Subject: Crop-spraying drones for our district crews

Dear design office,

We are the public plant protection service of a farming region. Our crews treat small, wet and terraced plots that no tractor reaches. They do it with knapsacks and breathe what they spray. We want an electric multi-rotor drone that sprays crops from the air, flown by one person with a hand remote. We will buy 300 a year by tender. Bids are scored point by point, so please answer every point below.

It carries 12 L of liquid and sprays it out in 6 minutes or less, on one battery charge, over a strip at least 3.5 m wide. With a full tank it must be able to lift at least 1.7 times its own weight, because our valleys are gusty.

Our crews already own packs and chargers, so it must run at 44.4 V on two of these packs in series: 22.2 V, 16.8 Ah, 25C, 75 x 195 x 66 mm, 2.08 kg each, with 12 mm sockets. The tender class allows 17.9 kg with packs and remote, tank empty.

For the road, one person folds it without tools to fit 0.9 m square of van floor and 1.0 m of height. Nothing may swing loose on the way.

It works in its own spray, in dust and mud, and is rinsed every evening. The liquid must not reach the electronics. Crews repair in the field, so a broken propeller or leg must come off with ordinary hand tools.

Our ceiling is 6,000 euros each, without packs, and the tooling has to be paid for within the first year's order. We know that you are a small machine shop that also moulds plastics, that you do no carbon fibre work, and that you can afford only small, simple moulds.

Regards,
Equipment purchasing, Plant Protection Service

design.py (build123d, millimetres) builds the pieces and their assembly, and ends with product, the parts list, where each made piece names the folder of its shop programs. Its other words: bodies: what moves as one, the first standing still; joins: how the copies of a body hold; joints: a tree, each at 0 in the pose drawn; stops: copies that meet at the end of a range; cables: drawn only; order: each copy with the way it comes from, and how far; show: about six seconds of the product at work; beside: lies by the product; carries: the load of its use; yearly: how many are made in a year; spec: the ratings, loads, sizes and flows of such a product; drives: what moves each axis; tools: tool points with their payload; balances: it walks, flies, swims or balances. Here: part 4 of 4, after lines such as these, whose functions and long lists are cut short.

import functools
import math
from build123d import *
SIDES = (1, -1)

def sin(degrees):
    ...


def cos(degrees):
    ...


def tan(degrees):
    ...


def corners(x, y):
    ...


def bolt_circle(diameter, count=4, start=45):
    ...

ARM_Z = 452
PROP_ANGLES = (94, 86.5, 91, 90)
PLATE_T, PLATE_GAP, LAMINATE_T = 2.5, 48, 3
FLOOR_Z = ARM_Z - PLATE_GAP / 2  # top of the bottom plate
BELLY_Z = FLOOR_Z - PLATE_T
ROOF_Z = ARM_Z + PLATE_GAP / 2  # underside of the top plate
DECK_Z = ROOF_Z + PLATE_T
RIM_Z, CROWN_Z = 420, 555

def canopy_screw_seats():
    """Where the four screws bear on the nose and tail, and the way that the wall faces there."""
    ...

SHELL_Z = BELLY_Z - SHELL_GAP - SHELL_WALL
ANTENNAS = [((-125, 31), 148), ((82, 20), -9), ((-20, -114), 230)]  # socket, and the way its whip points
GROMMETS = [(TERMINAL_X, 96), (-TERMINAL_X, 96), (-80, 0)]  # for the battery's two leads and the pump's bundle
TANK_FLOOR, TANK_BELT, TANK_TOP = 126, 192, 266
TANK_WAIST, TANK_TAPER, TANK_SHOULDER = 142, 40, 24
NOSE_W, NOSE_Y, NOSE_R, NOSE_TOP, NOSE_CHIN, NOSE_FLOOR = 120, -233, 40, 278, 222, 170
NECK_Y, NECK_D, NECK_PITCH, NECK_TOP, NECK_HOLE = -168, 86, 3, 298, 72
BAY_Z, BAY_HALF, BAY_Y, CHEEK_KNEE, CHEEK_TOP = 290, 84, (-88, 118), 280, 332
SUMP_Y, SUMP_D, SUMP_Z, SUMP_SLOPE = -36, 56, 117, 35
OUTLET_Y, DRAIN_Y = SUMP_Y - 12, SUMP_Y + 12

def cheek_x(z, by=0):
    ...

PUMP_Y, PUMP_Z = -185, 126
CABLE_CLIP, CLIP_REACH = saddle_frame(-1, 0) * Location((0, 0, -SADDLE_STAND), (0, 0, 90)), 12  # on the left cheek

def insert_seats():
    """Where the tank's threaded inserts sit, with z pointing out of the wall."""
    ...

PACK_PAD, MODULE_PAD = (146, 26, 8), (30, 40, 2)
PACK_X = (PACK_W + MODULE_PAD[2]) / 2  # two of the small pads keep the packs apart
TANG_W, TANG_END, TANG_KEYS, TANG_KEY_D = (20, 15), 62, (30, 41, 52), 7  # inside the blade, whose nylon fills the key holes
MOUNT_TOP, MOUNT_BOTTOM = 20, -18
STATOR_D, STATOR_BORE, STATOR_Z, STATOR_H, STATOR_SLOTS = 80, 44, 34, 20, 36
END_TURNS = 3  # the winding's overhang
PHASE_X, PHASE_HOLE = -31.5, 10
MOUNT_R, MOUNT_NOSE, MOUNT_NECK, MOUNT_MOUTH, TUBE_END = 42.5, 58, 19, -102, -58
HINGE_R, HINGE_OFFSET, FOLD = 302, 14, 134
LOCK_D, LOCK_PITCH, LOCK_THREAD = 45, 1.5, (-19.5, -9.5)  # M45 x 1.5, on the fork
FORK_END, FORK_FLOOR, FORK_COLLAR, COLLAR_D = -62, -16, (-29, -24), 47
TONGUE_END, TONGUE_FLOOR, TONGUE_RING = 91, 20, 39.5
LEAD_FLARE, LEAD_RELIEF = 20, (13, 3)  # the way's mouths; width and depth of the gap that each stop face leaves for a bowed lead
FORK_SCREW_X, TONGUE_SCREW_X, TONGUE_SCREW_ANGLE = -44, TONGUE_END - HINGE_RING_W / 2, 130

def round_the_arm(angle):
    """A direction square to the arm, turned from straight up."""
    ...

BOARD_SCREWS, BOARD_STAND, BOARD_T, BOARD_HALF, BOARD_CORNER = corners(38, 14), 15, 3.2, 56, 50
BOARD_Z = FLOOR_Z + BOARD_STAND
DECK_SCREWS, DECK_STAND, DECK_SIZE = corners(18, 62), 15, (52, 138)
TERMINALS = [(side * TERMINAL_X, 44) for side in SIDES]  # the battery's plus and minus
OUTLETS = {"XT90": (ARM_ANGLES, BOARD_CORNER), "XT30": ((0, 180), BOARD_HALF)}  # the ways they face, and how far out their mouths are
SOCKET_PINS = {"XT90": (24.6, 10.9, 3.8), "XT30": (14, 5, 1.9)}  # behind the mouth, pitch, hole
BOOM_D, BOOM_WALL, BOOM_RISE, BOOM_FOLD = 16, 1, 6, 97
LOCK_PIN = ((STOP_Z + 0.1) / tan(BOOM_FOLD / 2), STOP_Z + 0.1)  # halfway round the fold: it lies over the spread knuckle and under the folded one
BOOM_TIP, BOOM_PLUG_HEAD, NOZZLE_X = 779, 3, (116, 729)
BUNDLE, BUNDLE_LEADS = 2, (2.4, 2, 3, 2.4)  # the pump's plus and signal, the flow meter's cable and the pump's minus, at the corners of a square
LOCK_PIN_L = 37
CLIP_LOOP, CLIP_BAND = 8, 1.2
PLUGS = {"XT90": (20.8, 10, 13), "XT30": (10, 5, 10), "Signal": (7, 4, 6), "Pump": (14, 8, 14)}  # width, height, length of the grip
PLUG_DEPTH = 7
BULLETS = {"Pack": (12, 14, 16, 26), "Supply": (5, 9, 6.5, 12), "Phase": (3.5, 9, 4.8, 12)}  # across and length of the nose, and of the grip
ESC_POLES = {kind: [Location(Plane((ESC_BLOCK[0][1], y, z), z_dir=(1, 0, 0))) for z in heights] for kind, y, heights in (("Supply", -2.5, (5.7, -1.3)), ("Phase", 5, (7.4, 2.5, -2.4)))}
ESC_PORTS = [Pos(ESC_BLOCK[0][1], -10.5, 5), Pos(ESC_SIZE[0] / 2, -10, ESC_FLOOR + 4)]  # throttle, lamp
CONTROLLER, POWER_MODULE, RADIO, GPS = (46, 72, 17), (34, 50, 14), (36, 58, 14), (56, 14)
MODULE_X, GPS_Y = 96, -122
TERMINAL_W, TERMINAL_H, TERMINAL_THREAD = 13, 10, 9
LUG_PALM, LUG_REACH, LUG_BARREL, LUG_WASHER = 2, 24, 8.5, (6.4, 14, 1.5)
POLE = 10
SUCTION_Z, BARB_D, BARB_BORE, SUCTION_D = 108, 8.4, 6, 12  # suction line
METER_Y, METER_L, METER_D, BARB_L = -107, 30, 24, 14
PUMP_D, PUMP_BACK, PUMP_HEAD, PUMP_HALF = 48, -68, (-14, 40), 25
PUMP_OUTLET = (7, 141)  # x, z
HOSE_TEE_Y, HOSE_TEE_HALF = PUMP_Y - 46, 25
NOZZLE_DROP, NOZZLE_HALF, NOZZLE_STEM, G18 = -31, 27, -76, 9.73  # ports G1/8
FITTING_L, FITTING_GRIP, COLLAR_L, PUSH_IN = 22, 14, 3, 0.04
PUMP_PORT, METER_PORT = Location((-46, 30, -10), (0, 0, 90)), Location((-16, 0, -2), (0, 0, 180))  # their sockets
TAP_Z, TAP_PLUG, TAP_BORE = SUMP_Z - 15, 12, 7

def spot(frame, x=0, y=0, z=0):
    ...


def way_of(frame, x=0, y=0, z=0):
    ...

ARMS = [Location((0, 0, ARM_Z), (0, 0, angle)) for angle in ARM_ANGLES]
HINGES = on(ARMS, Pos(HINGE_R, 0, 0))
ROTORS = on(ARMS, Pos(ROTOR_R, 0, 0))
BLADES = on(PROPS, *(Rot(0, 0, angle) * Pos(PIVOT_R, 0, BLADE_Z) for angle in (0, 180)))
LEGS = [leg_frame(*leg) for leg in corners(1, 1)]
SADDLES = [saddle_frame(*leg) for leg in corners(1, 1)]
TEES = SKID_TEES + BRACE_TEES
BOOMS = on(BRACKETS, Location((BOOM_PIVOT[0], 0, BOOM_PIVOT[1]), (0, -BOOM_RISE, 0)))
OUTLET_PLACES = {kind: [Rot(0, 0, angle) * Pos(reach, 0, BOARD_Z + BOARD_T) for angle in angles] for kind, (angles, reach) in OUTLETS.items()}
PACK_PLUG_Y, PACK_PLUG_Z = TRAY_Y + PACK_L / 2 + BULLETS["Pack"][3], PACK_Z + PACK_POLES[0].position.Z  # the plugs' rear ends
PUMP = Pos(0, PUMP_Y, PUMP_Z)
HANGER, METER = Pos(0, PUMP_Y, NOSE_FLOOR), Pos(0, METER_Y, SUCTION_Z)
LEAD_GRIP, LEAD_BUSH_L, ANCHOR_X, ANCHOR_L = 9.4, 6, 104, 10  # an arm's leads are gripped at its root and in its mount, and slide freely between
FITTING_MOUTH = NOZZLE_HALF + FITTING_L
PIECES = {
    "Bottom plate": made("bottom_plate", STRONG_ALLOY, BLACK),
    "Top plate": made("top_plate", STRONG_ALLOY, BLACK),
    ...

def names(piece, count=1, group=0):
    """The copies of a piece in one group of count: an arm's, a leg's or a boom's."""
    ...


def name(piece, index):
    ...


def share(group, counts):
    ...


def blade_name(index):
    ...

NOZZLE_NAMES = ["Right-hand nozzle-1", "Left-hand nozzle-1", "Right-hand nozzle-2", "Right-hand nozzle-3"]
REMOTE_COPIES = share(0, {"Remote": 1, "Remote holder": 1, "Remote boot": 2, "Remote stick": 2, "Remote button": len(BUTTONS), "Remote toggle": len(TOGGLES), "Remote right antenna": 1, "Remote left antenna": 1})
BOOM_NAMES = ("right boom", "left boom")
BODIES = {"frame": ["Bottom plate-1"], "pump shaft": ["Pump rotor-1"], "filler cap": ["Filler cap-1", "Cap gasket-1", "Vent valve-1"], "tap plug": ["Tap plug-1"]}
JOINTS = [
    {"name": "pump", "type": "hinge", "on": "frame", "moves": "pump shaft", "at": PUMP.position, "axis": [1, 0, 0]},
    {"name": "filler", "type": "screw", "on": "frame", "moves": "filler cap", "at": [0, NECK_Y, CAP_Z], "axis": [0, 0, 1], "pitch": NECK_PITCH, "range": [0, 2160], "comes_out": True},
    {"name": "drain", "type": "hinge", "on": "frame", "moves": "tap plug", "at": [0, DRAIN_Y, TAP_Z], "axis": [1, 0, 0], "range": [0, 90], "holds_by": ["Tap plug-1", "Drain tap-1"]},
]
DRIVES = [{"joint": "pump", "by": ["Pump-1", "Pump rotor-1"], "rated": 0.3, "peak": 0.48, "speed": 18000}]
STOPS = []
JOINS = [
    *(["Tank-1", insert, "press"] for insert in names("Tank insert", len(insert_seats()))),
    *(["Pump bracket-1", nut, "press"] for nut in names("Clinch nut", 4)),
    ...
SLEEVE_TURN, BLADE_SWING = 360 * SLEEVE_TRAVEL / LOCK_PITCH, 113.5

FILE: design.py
for k, (hinge, rotor) in enumerate(zip(HINGES, ROTORS)):
    arm, sleeve, spinner = (f"{body} {k + 1}" for body in ("arm", "sleeve", "rotor"))
    fork, tongue, inner, outer, mount = (name(piece, k) for piece in ("Hinge fork", "Hinge tongue", "Inner tube", "Outer tube", "Motor mount"))
    plugs = {"Supply plug": 2, "Phase plug": 3, "Signal plug": 2}
    BODIES[arm] = share(k, {
        "Lead bush": 1, "Phase bush": 1, "Hinge tongue": 1, "Friction bush": 1, "Outer tube": 1, "Tongue screw": 2, "Motor mount": 1, "Mount cap": 1, "Ear screw": 4, "Mount screw": 1, "Mount cover": 1,
        "Cover screw": 4, "Thermal pad": 1, "Speed controller": 1, **plugs, "Arm lamp": 1, "Lamp lens": 1, "Motor base": 1, "Motor screw": 4, "Stator": 1, "Stator winding": 1, "Bearing outer ring": 2})
    BODIES[sleeve] = names("Lock sleeve", 1, k)
    BODIES[spinner] = share(k, {"Bell cap": 1, "Magnet ring": 1, "Motor shaft": 1, "Bearing inner ring": 2, "Bearing spacer": 1, "Support washer": 1, "Circlip": 1, "Lower hub plate": 1, "Upper hub plate": 1,
                                "Hub screw": 4, "Blade bush": 2, "Blade washer": 2, "Blade O-ring": 2, "Blade screw": 2})
    JOINTS += [
        # The sleeve locks an arm open; the friction bush keeps it folded, against the 4.8 N m that it weighs with the craft on its side
        {"name": f"fold {k + 1}", "type": "hinge", "on": "frame", "moves": arm, "at": spot(hinge, y=HINGE_OFFSET), "axis": [0, 0, 1], "range": [0, FOLD],
         "after": {f"lock {k + 1}": SLEEVE_TURN, f"blade {k + 1}a": 190 - PROP_ANGLES[k], f"blade {k + 1}b": 20 - PROP_ANGLES[k]}, "holds_by": [name("Friction bush", k), name("Hinge pin", k)]},
        {"name": f"lock {k + 1}", "type": "screw", "on": arm, "moves": sleeve, "at": hinge.position, "axis": way_of(hinge, x=1), "pitch": LOCK_PITCH, "range": [0, SLEEVE_TURN], "comes_out": True},
        {"name": spinner, "type": "hinge", "on": arm, "moves": spinner, "at": rotor.position, "axis": [0, 0, 1]},
    ]
    for n, letter in enumerate("ab", 2 * k):
        blade_body, root = f"blade {k + 1}{letter}", name("Blade root", n)
        BODIES[blade_body] = [root, blade_name(n)]
        JOINTS.append({"name": blade_body, "type": "hinge", "on": spinner, "moves": blade_body, "at": BLADES[n].position, "axis": [0, 0, 1], "range": [-BLADE_SWING, BLADE_SWING],
                       "holds_by": [name("Blade O-ring", n), root]})
        STOPS += [{"joint": blade_body, "at": way * BLADE_SWING, "between": [root, name("Lower hub plate", k)]} for way in SIDES]
        JOINS += [[root, blade_name(n), "overmould"], [name("Blade screw", n), name("Upper hub plate", k), "glue"]]  # the glue is threadlocker
    # 115 rpm/V and 0.083 N m an ampere, 36 A rated and 80 A at most. Loaded hover takes 2.5 N m at 3200 rpm; full throttle gives 154 N for 5.2 N m at 4600 rpm.
    DRIVES.append({"joint": spinner, "by": [name("Stator", k), name("Magnet ring", k)], "rated": 3, "peak": 6, "speed": 30600})
    STOPS += [{"joint": f"fold {k + 1}", "at": angle, "between": [tongue, fork]} for angle in (0, FOLD)]
    JOINS += [
        [fork, inner, "glue"], [tongue, outer, "glue"], [fork, name("Hinge pin", k), "press"], [name("Root fairing", k), inner, "glue"], [name("Root seal", k), name("Root fairing", k), "press"],
        *([clamp, inner, "clamp"] for clamp in share(k, {"Root clamp": 2, "Root cap": 2})), [name("Root dowel", k), name("Root clamp", 2 * k), "press"], [name("Mount cap", k), outer, "clamp"], [mount, outer, "clamp"],
        [name("Thermal pad", k), name("Mount cover", k), "glue"], [name("Thermal pad", k), name("Speed controller", k), "glue"], [name("Arm lamp", k), mount, "glue"], [name("Lamp lens", k), name("Arm lamp", k), "glue"],
        [name("Stator", k), name("Motor base", k), "glue"], [name("Magnet ring", k), name("Bell cap", k), "glue"], [name("Motor shaft", k), name("Bell cap", k), "press"],
        *([ring, name("Motor base", k), "press"] for ring in names("Bearing outer ring", 2, k)), *([ring, name("Motor shaft", k), "press"] for ring in names("Bearing inner ring", 2, k)),
        [name("Circlip", k), name("Motor shaft", k), "snap"], [name("Phase bush", k), mount, "press"], [name("Lead bush", k), mount, "press"], [name("Lead anchor", k), inner, "press"],
        [name("Friction bush", k), tongue, "press"], *([plug, name("Speed controller", k), "press"] for plug in share(k, plugs)),
    ]

for k, (side, _) in enumerate(corners(1, 1)):
    leg, skid, brace = name("Leg", k), name("Skid", side < 0), name("Brace", side < 0)
    JOINS += [[name(half, n), tube_name, "clamp"] for half in ("Outer tee half", "Inner tee half") for n, tubes in ((k, (leg, skid)), (k + 4, (leg, brace))) for tube_name in tubes]
    JOINS += [[name("Skid sleeve", k), skid, "press"], [name("Tank saddle", k), leg, "clamp"], [name("Saddle cap", k), leg, "clamp"]]

for k, (boom, boom_name) in enumerate(zip(BOOMS, BOOM_NAMES)):
    pin, bracket, boom_knuckle = f"{boom_name} pin", name("Boom bracket", k), name("Boom knuckle", k)
    BODIES[boom_name] = [*NOZZLE_NAMES[2 * k:2 * k + 2], *share(k, {
        "Boom knuckle": 1, "Inner boom tube": 1, "Boom coupler": 1, "Outer boom tube": 1, "Tube plug": 1, "Boom bolt": 3, "Boom nut": 3, "Nozzle clamp": 2, "Nozzle screw": 2, "Nozzle nut": 2, "Stowing clip": 2,
        "Clip screw": 2, "Nozzle cap": 2, "Nozzle screen": 2, "Large fitting": 1, "Large collar": 1, "Small fitting": 2, "Small collar": 2, "Port plug": 1, "Boom hose": 1})]
    BODIES[pin] = [name("Lock pin", k)]
    JOINTS += [
        {"name": boom_name, "type": "hinge", "on": "frame", "moves": boom_name, "at": boom.position, "axis": way_of(boom, y=-1), "range": [0, BOOM_FOLD], "after": {pin: LOCK_PIN_L + 1}, "holds_by": [name("Lock pin", k), boom_knuckle]},
        {"name": pin, "type": "slide", "on": "frame", "moves": pin, "at": spot(boom, LOCK_PIN[0], 0, LOCK_PIN[1]), "axis": [0, -1, 0], "range": [0, LOCK_PIN_L + 1], "comes_out": True},
    ]
    STOPS += [{"joint": boom_name, "at": angle, "between": [boom_knuckle, stop]} for angle, stop in zip((0, BOOM_FOLD), names("Stop pin", 2, k))]
    JOINS += [
        [bracket, name("Brace", k), "clamp"], [name("Saddle cap", k + 4), name("Brace", k), "clamp"], [bracket, "Cross tube-1", "glue"], *([bracket, stop, "press"] for stop in names("Stop pin", 2, k)),
        *([clamp, name(piece, k), "clamp"] for clamp, piece in zip(names("Nozzle clamp", 2, k), ("Inner boom tube", "Outer boom tube"))),
        *([fitting, name("Boom hose", k), "press"] for fitting in names("Small fitting", 2, k)), [name("Tube plug", k), name("Outer boom tube", k), "press"],
    ]

# ---------------------------------------------------------------- order of assembly
ABOVE, BELOW, FRONT, BEHIND = Vector(0, 0, 1), Vector(0, 0, -1), Vector(0, -1, 0), Vector(0, 1, 0)


def put(what, way=None, travel=30, **more):
    step = {"put": [what] if isinstance(what, str) else list(what), **more}
    return step if way is None else {**step, "from": way, "travel": travel}


def group(title, *steps):
    return {"group": title, "steps": list(steps)}


def arm_steps(k):
    """Builds one arm aside, from its motor inward."""

    def its(piece, count=1):
        return names(piece, count, k)

    def bearing(n):
        return [its("Bearing outer ring", 2)[n], its("Bearing inner ring", 2)[n]]

    out = way_of(ARMS[k], x=1)
    bell, motor, lid, drive, tongue, arm = (f"{title} {k + 1}" for title in ("bell", "motor", "lid", "drive", "tongue", "arm"))
    return [
        group(bell, put(its("Bell cap")), put(its("Motor shaft"), ABOVE, 60), put(its("Magnet ring"), BELOW, 50)),
        # Each bearing is pressed in from its own end by its outer ring; the lower inner ring stands on an anvil while the shaft is pressed in
        group(motor, put(its("Motor base")), put(bearing(1), ABOVE, 12), put(its("Bearing spacer"), BELOW, 35), put(bearing(0), BELOW, 10), put(its("Stator") + its("Stator winding"), ABOVE),
              put(f"@{bell}", ABOVE, 50), put(its("Support washer"), BELOW, 10), put(its("Circlip"), BELOW, 10)),
        group(drive, put(its("Motor mount")), put(its("Lead bush"), -out, 50), put(its("Phase bush"), ABOVE, 15), put(f"@{motor}", ABOVE), put(its("Motor screw", 4), BELOW, 50),
              put(its("Arm lamp") + its("Lamp lens"), BELOW, 35)),
        # The leads are long enough to be plugged in while the lid hangs under the mount
        group(lid, put(its("Mount cover")), put(its("Thermal pad"), ABOVE), put(its("Speed controller"), ABOVE), *(put(plug, out, 12) for plug in its("Phase plug", 3)),
              put(its("Supply plug", 2) + its("Signal plug", 2), out, 12)),
        group(tongue, put(its("Hinge tongue")), put(its("Friction bush"), ABOVE)),
        group(arm, put(its("Hinge fork")), put(its("Inner tube"), -out, 50), put(its("Fork screw"), ABOVE, 15), put(its("Root fairing"), -out, 175), put(its("Root seal"), -out, 105),
              put(its("Sleeve O-ring"), out, 35), put(f"@{tongue}", out), put(its("Hinge pin"), ABOVE, 40), put(its("Lock sleeve"), out, 120), put(its("Outer tube"), out, 75),
              *(put(screw, way_of(ARMS[k], *round_the_arm(side * TONGUE_SCREW_ANGLE)), 15) for screw, side in zip(its("Tongue screw", 2), SIDES)), put(its("Lead anchor"), -out, 45),
              put(f"@{drive}", out, 50), put(its("Mount screw"), ABOVE, 15), put(its("Mount cap"), BELOW), put(its("Ear screw", 4), ABOVE), put(f"@{lid}", BELOW, 40), put(its("Cover screw", 4), BELOW, 15)),
    ]


def propeller_steps(k):
    # A blade is moulded onto its root
    propeller, pair = f"propeller {k + 1}", (2 * k, 2 * k + 1)
    return [
        *(group(f"moulded blade {n + 1}", put(name("Blade root", n)), put(blade_name(n), way_of(BLADES[n], x=1), TANG_END)) for n in pair),
        group(propeller, put(names("Lower hub plate", 1, k)), put(names("Blade bush", 2, k), ABOVE, 15), put(names("Blade O-ring", 2, k), ABOVE, 15), *(put(f"@moulded blade {n + 1}", ABOVE) for n in pair),
              put(names("Blade washer", 2, k), ABOVE, 15), put(names("Upper hub plate", 1, k), ABOVE), put(names("Blade screw", 2, k), BELOW, 20)),
        put(f"@{propeller}", ABOVE), put(names("Hub screw", 4, k), ABOVE),
    ]


def tee_steps(n):
    out = way_of(TEES[n], z=1)
    return [put(name("Inner tee half", n), -out, 20), put(name("Outer tee half", n), out, 20), put(name("Tee bolt", n), out, 35), put(name("Tee nut", n), -out, 10), put(names("Tee screw", 2, n), out, 20)]


def boom_steps(k):
    # The hose is bowed and pushed into both fittings
    def its(piece, count=1):
        return names(piece, count, k)

    out, up, boom = way_of(BOOMS[k], x=1), way_of(BOOMS[k], z=1), BOOM_NAMES[k]
    small, collars, screens, caps, nozzles = its("Small fitting", 2), its("Small collar", 2), its("Nozzle screen", 2), its("Nozzle cap", 2), NOZZLE_NAMES[2 * k:2 * k + 2]
    return [
        group(f"{boom} inner nozzle", put(nozzles[0]), put(screens[0], -up, 20), put(caps[0], -up, 15), put(its("Large fitting") + its("Large collar"), -out, 15), put([small[0], collars[0]], out, 15)),
        group(f"{boom} outer nozzle", put(nozzles[1]), put(screens[1], -up, 20), put(caps[1], -up, 15), put([small[1], collars[1]], -out, 15), put(its("Port plug"), out, 15)),
        group(boom, put(its("Boom knuckle")), put(its("Inner boom tube"), out, 35), put(its("Nozzle clamp", 2)[0], out, 285), put(its("Boom coupler"), out, 35), put(its("Outer boom tube"), out, 35),
              put(its("Nozzle clamp", 2)[1], out, 65), put(its("Tube plug"), out, 15), put(its("Boom bolt", 3), up), put(its("Boom nut", 3), -up, 15), put(f"@{boom} inner nozzle", BEHIND), put(f"@{boom} outer nozzle", BEHIND),
              put(its("Nozzle screw", 2), FRONT), put(its("Nozzle nut", 2), BEHIND, 15), put(its("Stowing clip", 2), up, 15), put(its("Clip screw", 2), up), put(its("Boom hose"), in_place="threaded")),
        put(f"@{boom}", out, 40), put(its("Boom washer", 2), up, 40), put(its("Boom pivot bolt"), FRONT, 38), put(its("Boom pivot nut"), BEHIND, 15), put(its("Lock pin"), FRONT, LOCK_PIN_L + 1),
    ]


def outlet_steps(kind):
    return [put(name(f"{kind} plug", n), path=[way_of(place, x=PLUG_DEPTH + 0.3), ABOVE * PLATE_GAP]) for n, place in enumerate(OUTLET_PLACES[kind])]


ORDER = [
    put("Bottom plate-1"), put(names("Leg socket", 4), BELOW), put(names("Leg socket screw", 16), ABOVE, 20), put([*names("Plate grommet", 2), "Bundle seal-1"], BELOW, 10),
    put(names("Antenna jack", 3), BELOW, 15), put(names("Jack nut", 3), ABOVE, 15),
    put(names("Board standoff", 4), ABOVE), put(names("Board screw", 4), BELOW, 15),
    group("board", put("Power board-1"), put(share(0, {"Board terminal": 2, "XT90 socket": 4, "XT30 socket": 2}), ABOVE, 15)),
    put("@board", ABOVE), put(names("Board screw", 4, 1), ABOVE, 20),
    put(names("Root clamp", 8), ABOVE), put(names("Root screw", 16), BELOW, 15), put(names("Root dowel", 4), ABOVE),
    *(step for k in range(4) for step in (*arm_steps(k), put(f"@arm {k + 1}", ABOVE, 60))), put(names("Root cap", 8), ABOVE), put(names("Clamp screw", 16), ABOVE),
    *(step for kind in OUTLETS for step in outlet_steps(kind)), put(names("Cable lug", 2), ABOVE), put(names("Terminal washer", 2), ABOVE), put(names("Terminal screw", 2), ABOVE, 20),
    put(names("Side post", 4), ABOVE, 55), put(names("Canopy post", 4), ABOVE, 55),
    group("top", put("Top plate-1"), put(names("Deck standoff", 4), ABOVE), put(names("Deck screw", 4), BELOW, 15)),
    put("@top", ABOVE), put(names("Root screw", 16, 1) + names("Side post screw", 4) + names("Post screw", 4), ABOVE, 15),
    put("Controller deck-1", ABOVE), put(names("Deck screw", 4, 1), ABOVE, 15), put(names("Module pad", 4), ABOVE), put(["Flight controller-1", "Power module-1", "Radio-1", "Satellite receiver-1"], ABOVE),
    put("Rim seal-1", BELOW, 50), put(names("Shell spacer", 8), BELOW), group("shell", put("Lower shell-1"), put(names("Shell grommet", 3), BELOW, 10)), put("@shell", BELOW, 50), put(names("Shell screw", 8), BELOW),
    put(["Control antenna-1", "Control antenna-2", "Video antenna-1"], BELOW, 15),
    *(step for k, (leg, (_, end)) in enumerate(zip(LEGS, corners(1, 1))) for step in (put(name("Leg", k), way_of(leg, z=-1), 40), put(name("Leg bolt", k), BEHIND * end, 35), put(name("Leg nut", k), FRONT * end, 15))),

    group("tank", put("Tank-1"), *(put(name("Tank insert", n), way_of(seat, z=1), 50) for n, seat in enumerate(insert_seats())), put("Filler neck-1", ABOVE),
          put(names("Tray spacer", 4), ABOVE, 50), put("Battery tray-1", ABOVE, 50), put("Battery stop-1", ABOVE, 50), put(names("Tray washer", 4), ABOVE, 20), put(names("Tray screw", 4), ABOVE, 25),
          put(names("Battery pad", 2), ABOVE, 50),
          put(names("Outlet grommet", 2), BELOW, 10), put(["Drain tap-1", "Tap plug-1"], BELOW, 15), put("Tank outlet-1", BELOW, 30), put("Suction hose-1", FRONT, 15), put(names("Hose clip", 2), FRONT),
          put("Flow meter-1", FRONT, 15), put("Suction hose-2", FRONT, 15), put(names("Hose clip", 2, 1), FRONT),
          group("hanger", put("Pump bracket-1"), put(names("Clinch nut", 4), ABOVE, 15)), put("@hanger", BELOW), put(names("Hanger washer", 4), BELOW), put(names("Hanger screw", 4), BELOW),
          group("pump", put(["Pump-1", "Pump rotor-1"]), put(names("Pump buffer", 4), ABOVE, 10)), put("@pump", FRONT, 90), put(names("Pump screw", 4), BELOW, 15),
          group("tee", put(["Hose tee-1", *names("Tee collar", 2)]), put("Outlet clip-1", BEHIND, 12)), put("@tee", FRONT, 20),
          *(put(name("Tank saddle", k), way_of(saddle, z=1)) for k, saddle in enumerate(SADDLES))),
    put("@tank", BELOW, 330), put("Pump plug-1", BEHIND, PLUG_DEPTH + 1), put("Signal plug-9", (-1, 0, 0), PLUG_DEPTH + 1),
    put("Cable clip-1", way_of(CABLE_CLIP, z=1), 15), put("Cable clip screw-1", way_of(CABLE_CLIP, z=1), 20),
    *(step for k, saddle in enumerate(SADDLES) for step in (put(name("Saddle cap", k), way_of(saddle, z=1), 20), put(names("Saddle screw", 2, k), way_of(saddle, z=1), 55))),
    *(put(name("Brace", k), (side, 0, 0)) for k, side in enumerate(SIDES)), *(step for n in range(4, 8) for step in tee_steps(n)),
    group("cross member", put("Cross tube-1"), *(put(name("Boom bracket", k), (side, 0, 0)) for k, side in enumerate(SIDES)), put(names("Stop pin", 4), FRONT)),
    put("@cross member", BELOW, 160), put(names("Saddle cap", 2, 2), ABOVE, 20), put(names("Bracket screw", 4), ABOVE, 25),
    put(names("Skid", 2), BELOW), *(step for n in range(4) for step in tee_steps(n)), *(put(name("Skid sleeve", k), BEHIND * end, 175) for k, (_, end) in enumerate(corners(1, 1))),
    *boom_steps(0), *boom_steps(1),
    *(step for k in range(4) for step in propeller_steps(k)),
    *(put(name("Canopy buffer", n), way, 10) for n, (_, way) in enumerate(canopy_screw_seats())),
    put("Canopy-1", ABOVE, 140), *(put(name("Canopy screw", n), way, 15) for n, (_, way) in enumerate(canopy_screw_seats())),
    group("pack", put("Battery-1"), put(names("Module pad", 2, 2), (-1, 0, 0), 10)), put("@pack", BEHIND, 240), put("Battery-2", BEHIND, 240),
    put(names("Battery strap", 2), in_place="wound"), put("Long strap-1", in_place="wound"),     group("link", put("Pack fuse-1"), put(["Minus plug-1", "Plus plug-2"], FRONT, 15)), put("@link", BEHIND, 20), put(["Plus plug-1", "Minus plug-2"], BEHIND, 20), put("Filler basket-1", ABOVE, 80),
    group("cap", put("Filler cap-1"), put("Cap gasket-1", BELOW, 25), put("Vent valve-1", ABOVE, 15)), put("@cap", ABOVE, 25),
    put(REMOTE_COPIES, ABOVE),
]


# ---------------------------------------------------------------- cables and hoses
# Rails and what hangs on them:
# - 44.4 V DC, 92 A in loaded hover and 293 A for seconds with all four drives at their 6 N m: two 6S packs in series (420 A), 320 A plugs, 6 AWG to the power board's 320 A terminals.
#   Pulling a plug is the hard stop; the remote disarms the drives. No pack board lies in the path that all four rotors share, and only one fuse: 400 A, in the link between the packs, against a short.
#   Four XT90 outlets, each behind its own 80 A fuse (72 A at peak): 12 AWG through the arm and its hinge, and 5 mm bullets, to an 80 A speed controller;
#   3.5 mm bullets and three 14 AWG phases from there to its sensorless motor. The bullets pass every hole of the arm, and the bushes are slit.
#   The left XT30 outlet feeds the pump's own driver (3.4 A, fused at 7 A); the right one feeds the power module (0.6 A, fused at 2 A).
# - 12 V, 0.25 A from each speed controller: its arm lamp.
# - 5 V, 5 A from the power module: flight controller, and through it radio, satellite receiver and flow meter.
# - Signals from the flight controller: a pulse lead to each speed controller and to the pump; the flow meter's pulses come back. Three coaxial leads join the radio to its antennas.
PLUS, MINUS, SIGNAL, CLEAR_HOSE = "red rubber", "black rubber", "grey rubber", "#e4e8ea plastic"
OUTLET_LEADS = list(zip(SIDES, (MINUS, PLUS)))  # XT90 and XT30: pin 1 is minus and lies at the plug's chamfered side, its +y; pin 2 is plus


def run(body, frame, *points):
    return [(body, spot(frame, *point)) for point in points]


def fixed(*points):
    return run("frame", Location(), *points)


def laid(body, frame, radius, *points):
    """Stops along straights that are joined by bends of one radius, each with its direction."""
    points = [spot(frame, *point) for point in points]
    ways = [(b - a).normalized() for a, b in zip(points, points[1:])]
    stops = [(body, points[0], ways[0])]
    for corner, before, after in zip(points[1:], ways, ways[1:]):
        reach = radius * tan(before.get_angle(after) / 2)
        bend = Edge.make_tangent_arc(corner - before * reach, before, corner + after * reach)
        stops += [(body, bend @ (n / 4), bend % (n / 4)) for n in range(5)]
    return [*stops, (body, points[-1], ways[-1])]


def cable(diameter, finish, stops):
    """A smooth line through the stops; where none is given, its direction leans toward the nearer neighbour."""
    steps = [b[1] - a[1] for a, b in zip(stops, stops[1:])]
    ways = [steps[0], *(a / a.length**2 + b / b.length**2 for a, b in zip(steps, steps[1:])), steps[-1]]
    return {"d": diameter, "finish": finish, "through": [[body, point, (*given, way)[0].normalized()] for (body, point, *given), way in zip(stops, ways)]}


COIL_R, COIL_PITCH, INNER_COIL, OUTER_COIL = 9.5, 64, (126, 2.25), (HINGE_R + 36, 3)  # where each begins, and its turns


def coil(start, turns, off_axis, angle):
    """A lead's slack, wound along a tube; it opens out from its place in the bundle over half a turn, and closes again."""
    points = []
    for n in range(round(12 * turns) + 1):
        radius = off_axis + (COIL_R - off_axis) * sin(15 * min(n, 12 * turns - n, 6)) ** 2
        points.append((start + COIL_PITCH * n / 12, radius * cos(angle + 30 * n), radius * sin(angle + 30 * n)))
    return points


def along_the_arm(k, off_axis, angle):
    """From the anchor to the mount. The power leads cross the hinge one over the other, so both bend on the pivot's 14 mm radius.
    Folding draws 33 mm of them (41 of the signal lead) out of the 100 mm that the two coils hold, and the coils draw it back."""
    # The braided sleeve in which the three cross the hinge is left out
    arm, gap = f"arm {k + 1}", LEAD_RELIEF[1]
    level, upright = ((off_axis * cos(a), off_axis * sin(a)) for a in (angle, angle + 90))
    return [*laid("frame", ARMS[k], 0, (ANCHOR_X, *level), (ANCHOR_X + ANCHOR_L, *level)), *run("frame", ARMS[k], *coil(*INNER_COIL, off_axis, angle)),
            *laid("frame", HINGES[k], 0, (FORK_FLOOR, *upright), (-gap, *upright)), *laid(arm, HINGES[k], 0, (gap, *upright), (TONGUE_FLOOR, *upright)),
            *run(arm, ARMS[k], *coil(*OUTER_COIL, off_axis, angle + 90))]


BOARD_TOP, CONTROLLER_Z, MODULE_Z = BOARD_Z + BOARD_T, DECK_Z + DECK_STAND + LAMINATE_T + MODULE_PAD[2] + CONTROLLER[2] / 2, DECK_Z + MODULE_PAD[2] + RADIO[2] / 2
CONTROLLER_END, LEAD_OFF, SIGNAL_OFF = CONTROLLER[1] / 2 - 2, 2.3, 3.3
CABLES = []
for k, (x, y) in enumerate(corners(1, 1)):
    arm, plug = f"arm {k + 1}", OUTLET_PLACES["XT90"][k] * Pos(PLUGS["XT90"][2], 0, PLUGS["XT90"][1] / 2)
    for (side, finish), pole in zip(OUTLET_LEADS, ESC_POLES["Supply"]):
        end, z = spot(pole, z=BULLETS["Supply"][3]), side * LEAD_OFF
        CABLES.append(cable(4.5, finish, [("frame", spot(plug, y=side * SOCKET_PINS["XT90"][1] / 2), way_of(plug, x=1)), *along_the_arm(k, LEAD_OFF, 90 - 90 * side),
                                          *laid(arm, ROTORS[k], 14, (TUBE_END, 0, z), (-42, 0, z), (-11, -31, end.Z), (22, -31, end.Z), (22, end.Y, end.Z), end)]))
    throttle, lamp = (spot(port, PLUGS["Signal"][2], 0, PLUGS["Signal"][1] / 2) for port in ESC_PORTS)
    CABLES.append(cable(2, SIGNAL, fixed((x * 13, y * CONTROLLER_END, CONTROLLER_Z), (x * 13, y * 39, CONTROLLER_Z), (x * 22, y * 48, CONTROLLER_Z - 1), (x * 33, y * 44, 498), (x * 37, y * 38, ROOF_Z), (x * 46, y * 46, ARM_Z + 8))
                        + along_the_arm(k, SIGNAL_OFF, 90) + laid(arm, ROTORS[k], 6.5, (TUBE_END, -SIGNAL_OFF, 0), (-44, -SIGNAL_OFF, 0), (-32, -12, 9.5), (-17, -24, 9.5), (14, -24, throttle.Z), (14, throttle.Y, throttle.Z), throttle)))
    for (dx, dy), pole in zip(bolt_circle(3.6, 3, 55), ESC_POLES["Phase"]):
        end = spot(pole, z=BULLETS["Phase"][3])
        CABLES.append(cable(3, MINUS, laid(arm, ROTORS[k], 9.5, (PHASE_X + dx, dy, STATOR_Z - END_TURNS), (PHASE_X + dx, dy, end.Z), (-13, 27, end.Z), (19, 27, end.Z), (19, end.Y, end.Z), end)))
    CABLES.append(cable(2, SIGNAL, laid(arm, ROTORS[k], 6.2, lamp, (46.5, lamp.Y, lamp.Z), (46.5, 22, lamp.Z), (46.5, 22, 8), (51, 11.5, 8))))

LUG_Z = BOARD_TOP + TERMINAL_H + LUG_BARREL / 2
MAIN_BEND = 27
MAIN_Z, MAIN_Y = SHELL_Z - 2 - MAIN_BEND, PACK_PLUG_Y + MAIN_BEND + 2
for side, finish, (x, lug_y), (_, y) in zip(SIDES, (PLUS, MINUS), TERMINALS, GROMMETS):
    pole = side * (PACK_X + POLE)
    CABLES.append(cable(LUG_BARREL, finish, laid("frame", Location(), MAIN_BEND, (x, lug_y + LUG_REACH, LUG_Z), (x, y, LUG_Z), (x, y, MAIN_Z), (x, MAIN_Y, MAIN_Z), (pole, MAIN_Y, PACK_PLUG_Z), (pole, PACK_PLUG_Y, PACK_PLUG_Z))))


def down_the_flank(dx, y):
    """From the left grommet through the clip and round the tank's waist to its belly; dx and y are the lead's place in the bundle."""
    x, clip = GROMMETS[2][0], [tuple(spot(CABLE_CLIP, 0, along, CLIP_LOOP / 2 + CLIP_BAND))[::2] for along in (-6, 6)]
    way = [(x - 12, 370), (-cheek_x(CHEEK_TOP) - 7, CHEEK_TOP), *sorted(clip, reverse=True), (-132, CHEEK_KNEE), (-TANK_WAIST - 6, 240), (-TANK_WAIST - 6, TANK_BELT)]
    return laid("frame", Location(), 0, (x + dx, y, FLOOR_Z + 2), (x + dx, y, SHELL_Z - 3)) + fixed(*((x + dx * 0.8, y * 0.8, z) for x, z in way), (dx - 127, y - 30, 145))


def from_the_controller(y):
    return fixed((-5, CONTROLLER_END, CONTROLLER_Z + y / 4), (-5, 42, CONTROLLER_Z + y / 4), (-20, 54, CONTROLLER_Z + 4), (-38, 40, 500), (-48, 18 + y, ROOF_Z + 6), (-68, 4 + y, 460), (-81, y / 2, BOARD_TOP))


SMALL_PLUG_X, SMALL_PLUG_Z = BOARD_HALF + PLUGS["XT30"][2], BOARD_TOP + PLUGS["XT30"][1] / 2
PUMP_LEADS, METER_LEAD = (spot(port, PLUGS[kind][2], 0, PLUGS[kind][1] / 2) for port, kind in ((PUMP * PUMP_PORT, "Pump"), (METER * METER_PORT, "Signal")))
RADIO_END, POWER_END = RADIO[1] / 2 - 2, POWER_MODULE[1] / 2 - 2
CABLES += [
    *(cable(2.4, finish, laid("frame", Location(), 9, (-SMALL_PLUG_X, y, SMALL_PLUG_Z), (GROMMETS[2][0] + BUNDLE, y, SMALL_PLUG_Z), (GROMMETS[2][0] + BUNDLE, y, FLOOR_Z + 6)) + down_the_flank(BUNDLE, y)
            + fixed((-92, y - 70, 118), (y - 56, -110, 116), PUMP_LEADS + (y - 2, 8, 0), PUMP_LEADS + (y - 2, 0, 0))) for side, finish in OUTLET_LEADS for y in [-side * BUNDLE]),
    cable(2, SIGNAL, from_the_controller(5) + down_the_flank(-BUNDLE, BUNDLE) + fixed((-88, -63, 120), (-49, -107, 118), PUMP_LEADS + (4, 8, 0), PUMP_LEADS + (4, 0, 0))),
    cable(3, SIGNAL, from_the_controller(-5) + down_the_flank(-BUNDLE, -BUNDLE) + fixed((-92, -75, 113), (-55, METER_Y + 3, SUCTION_Z), METER_LEAD - (8, 0, 0), METER_LEAD)),
    *(cable(2, finish, fixed(*((x, y + off, z) for x, y, z in ((SMALL_PLUG_X, 0, SMALL_PLUG_Z), (SMALL_PLUG_X + 4, 0, SMALL_PLUG_Z), (79, 3, 456), (69, 12, 467), (55, 21, ROOF_Z + 2))),
                             *((x, y, MODULE_Z + off) for x, y in ((59, 34), (76, 44), (89, 32), (89, POWER_END))))) for side, finish in OUTLET_LEADS for off in [side * 1.2]),
    *(cable(3, SIGNAL, fixed((side * 89, -end, MODULE_Z), (side * 89, -34, MODULE_Z), (side * 76, -52, MODULE_Z + 6), (side * 40, -58, CONTROLLER_Z), (side * 17, -56, CONTROLLER_Z + 2), (side * 9, -42, CONTROLLER_Z),
                             (side * 9, -CONTROLLER_END, CONTROLLER_Z))) for side, end in zip(SIDES, (POWER_END, RADIO_END))),
    cable(3, SIGNAL, fixed((0, GPS_Y + GPS[0] / 2, MODULE_Z - 2), (0, GPS_Y + GPS[0] / 2 + 3, MODULE_Z - 2), (0, -77, 496), (0, -62, CONTROLLER_Z - 2), (4, -44, CONTROLLER_Z), (5, -CONTROLLER_END, CONTROLLER_Z))),
    *(cable(2, MINUS, fixed((x, y, BELLY_Z + 8), (x, y, BELLY_Z + 14), *between, (-54, 22 - 3 * n, ROOF_Z + 2), (-60, 36, MODULE_Z + 2 * n), (-76 - 3 * n, 46 + 3 * n, MODULE_Z + n), (-86 - 3 * n, 35, MODULE_Z), (-86 - 3 * n, RADIO_END, MODULE_Z)))
      for n, (((x, y), _), between) in enumerate(zip(ANTENNAS, ([(-112, 27, 452), (-72, 20, 462)], [(68, 20, 458), (0, 16, 464), (-42, 15, 466)], [(-22, -98, 456), (-22, -40, 464), (-44, 6, 466)])))),
]
HOSE_WAYS = ([(87, -203, 137), (123, -141, 127), (151, -80, 120), (187, -47, 110), (227, -31, 96)], [(-93, -220, 136), (-143, -165, 129), (-170, -93, 121), (-196, -49, 109), (-230, -28, 96)])
for side, boom, boom_name, way in zip(SIDES, BOOMS, BOOM_NAMES, HOSE_WAYS):
    mouth, inlet = PUMP_OUTLET[0] + side * (HOSE_TEE_HALF + COLLAR_L), NOZZLE_X[0] - FITTING_MOUTH - COLLAR_L
    CABLES.append(cable(8, CLEAR_HOSE, fixed((mouth, HOSE_TEE_Y, PUMP_OUTLET[1]), (mouth + side * 8, HOSE_TEE_Y, PUMP_OUTLET[1]), *way) + run(boom_name, boom, (inlet - 12, 0, NOZZLE_DROP), (inlet, 0, NOZZLE_DROP))))

FLOWS = [
    {"of": "water", "bar": 0, "in": [0, NECK_Y, NOSE_TOP], "out": [0, PUMP_Y + PUMP_HALF, SUCTION_Z], "bore": 4},
    {"of": "water", "bar": 0, "in": [0, SUMP_Y, TANK_FLOOR + 10], "out": [0, DRAIN_Y, TAP_Z - 20], "open": {"drain": 90}, "shut": {"drain": 0}, "bore": 5},
    *({"of": "water", "bar": 3.5, "in": spot(boom, NOZZLE_X[0] - FITTING_MOUTH + 2, 0, NOZZLE_DROP), "out": spot(boom, NOZZLE_X[1], 0, NOZZLE_STEM - 12), "bore": 1} for boom in BOOMS),
]
SPIN = {f"rotor {k + 1}": 2880 * (-1) ** k for k in range(4)}
ARMS_FOLDED, BOOMS_FOLDED = {f"fold {k + 1}": FOLD for k in range(4)}, dict.fromkeys(BOOM_NAMES, BOOM_FOLD)
PINS_IN, PINS_OUT = ({f"{boom} pin": out for boom in BOOM_NAMES} for out in (0, LOCK_PIN_L + 1))
UNLOCKED = {joint: value for j in JOINTS for joint, value in j.get("after", {}).items()}

product = {
    "name": "Folding 12 L crop-spraying quadcopter",
    "yearly": 300,
    "pieces": PIECES,
    "bodies": BODIES,
    "joins": JOINS,
    "joints": JOINTS,
    "stops": STOPS,
    "drives": DRIVES,
    "tools": [{"on": "Tank-1", "at": [0, 0, TANK_BELT], "payload_kg": 12}],
    "balances": True,
    "beside": REMOTE_COPIES,
    "cables": CABLES,
    "order": ORDER,
    "show": [
        {"move": SPIN | {"pump": 2880}, "light": True, "seconds": 3, "steady": True},
        {"move": UNLOCKED, "seconds": 0.7},
        {"move": BOOMS_FOLDED, "seconds": 0.6},
        {"move": ARMS_FOLDED | PINS_IN, "seconds": 0.9},
        {"move": dict.fromkeys(ARMS_FOLDED, 0) | PINS_OUT, "seconds": 0.7},
        {"move": dict.fromkeys(BOOMS_FOLDED, 0), "seconds": 0.5},
        {"move": dict.fromkeys(UNLOCKED, 0), "seconds": 0.5},
    ],
    "carries": [{"on": ["Tank-1"], "newtons": 120}],
    "spec": {"grams": 17900, "size": [None, None, CROWN_Z], "volts": 44.4, "flows": FLOWS, "loads": [{"on": "Motor mount-1", "newtons": 154, "way": [0, 0, 1], "at": spot(ROTORS[0], z=MOUNT_TOP)}]},
}
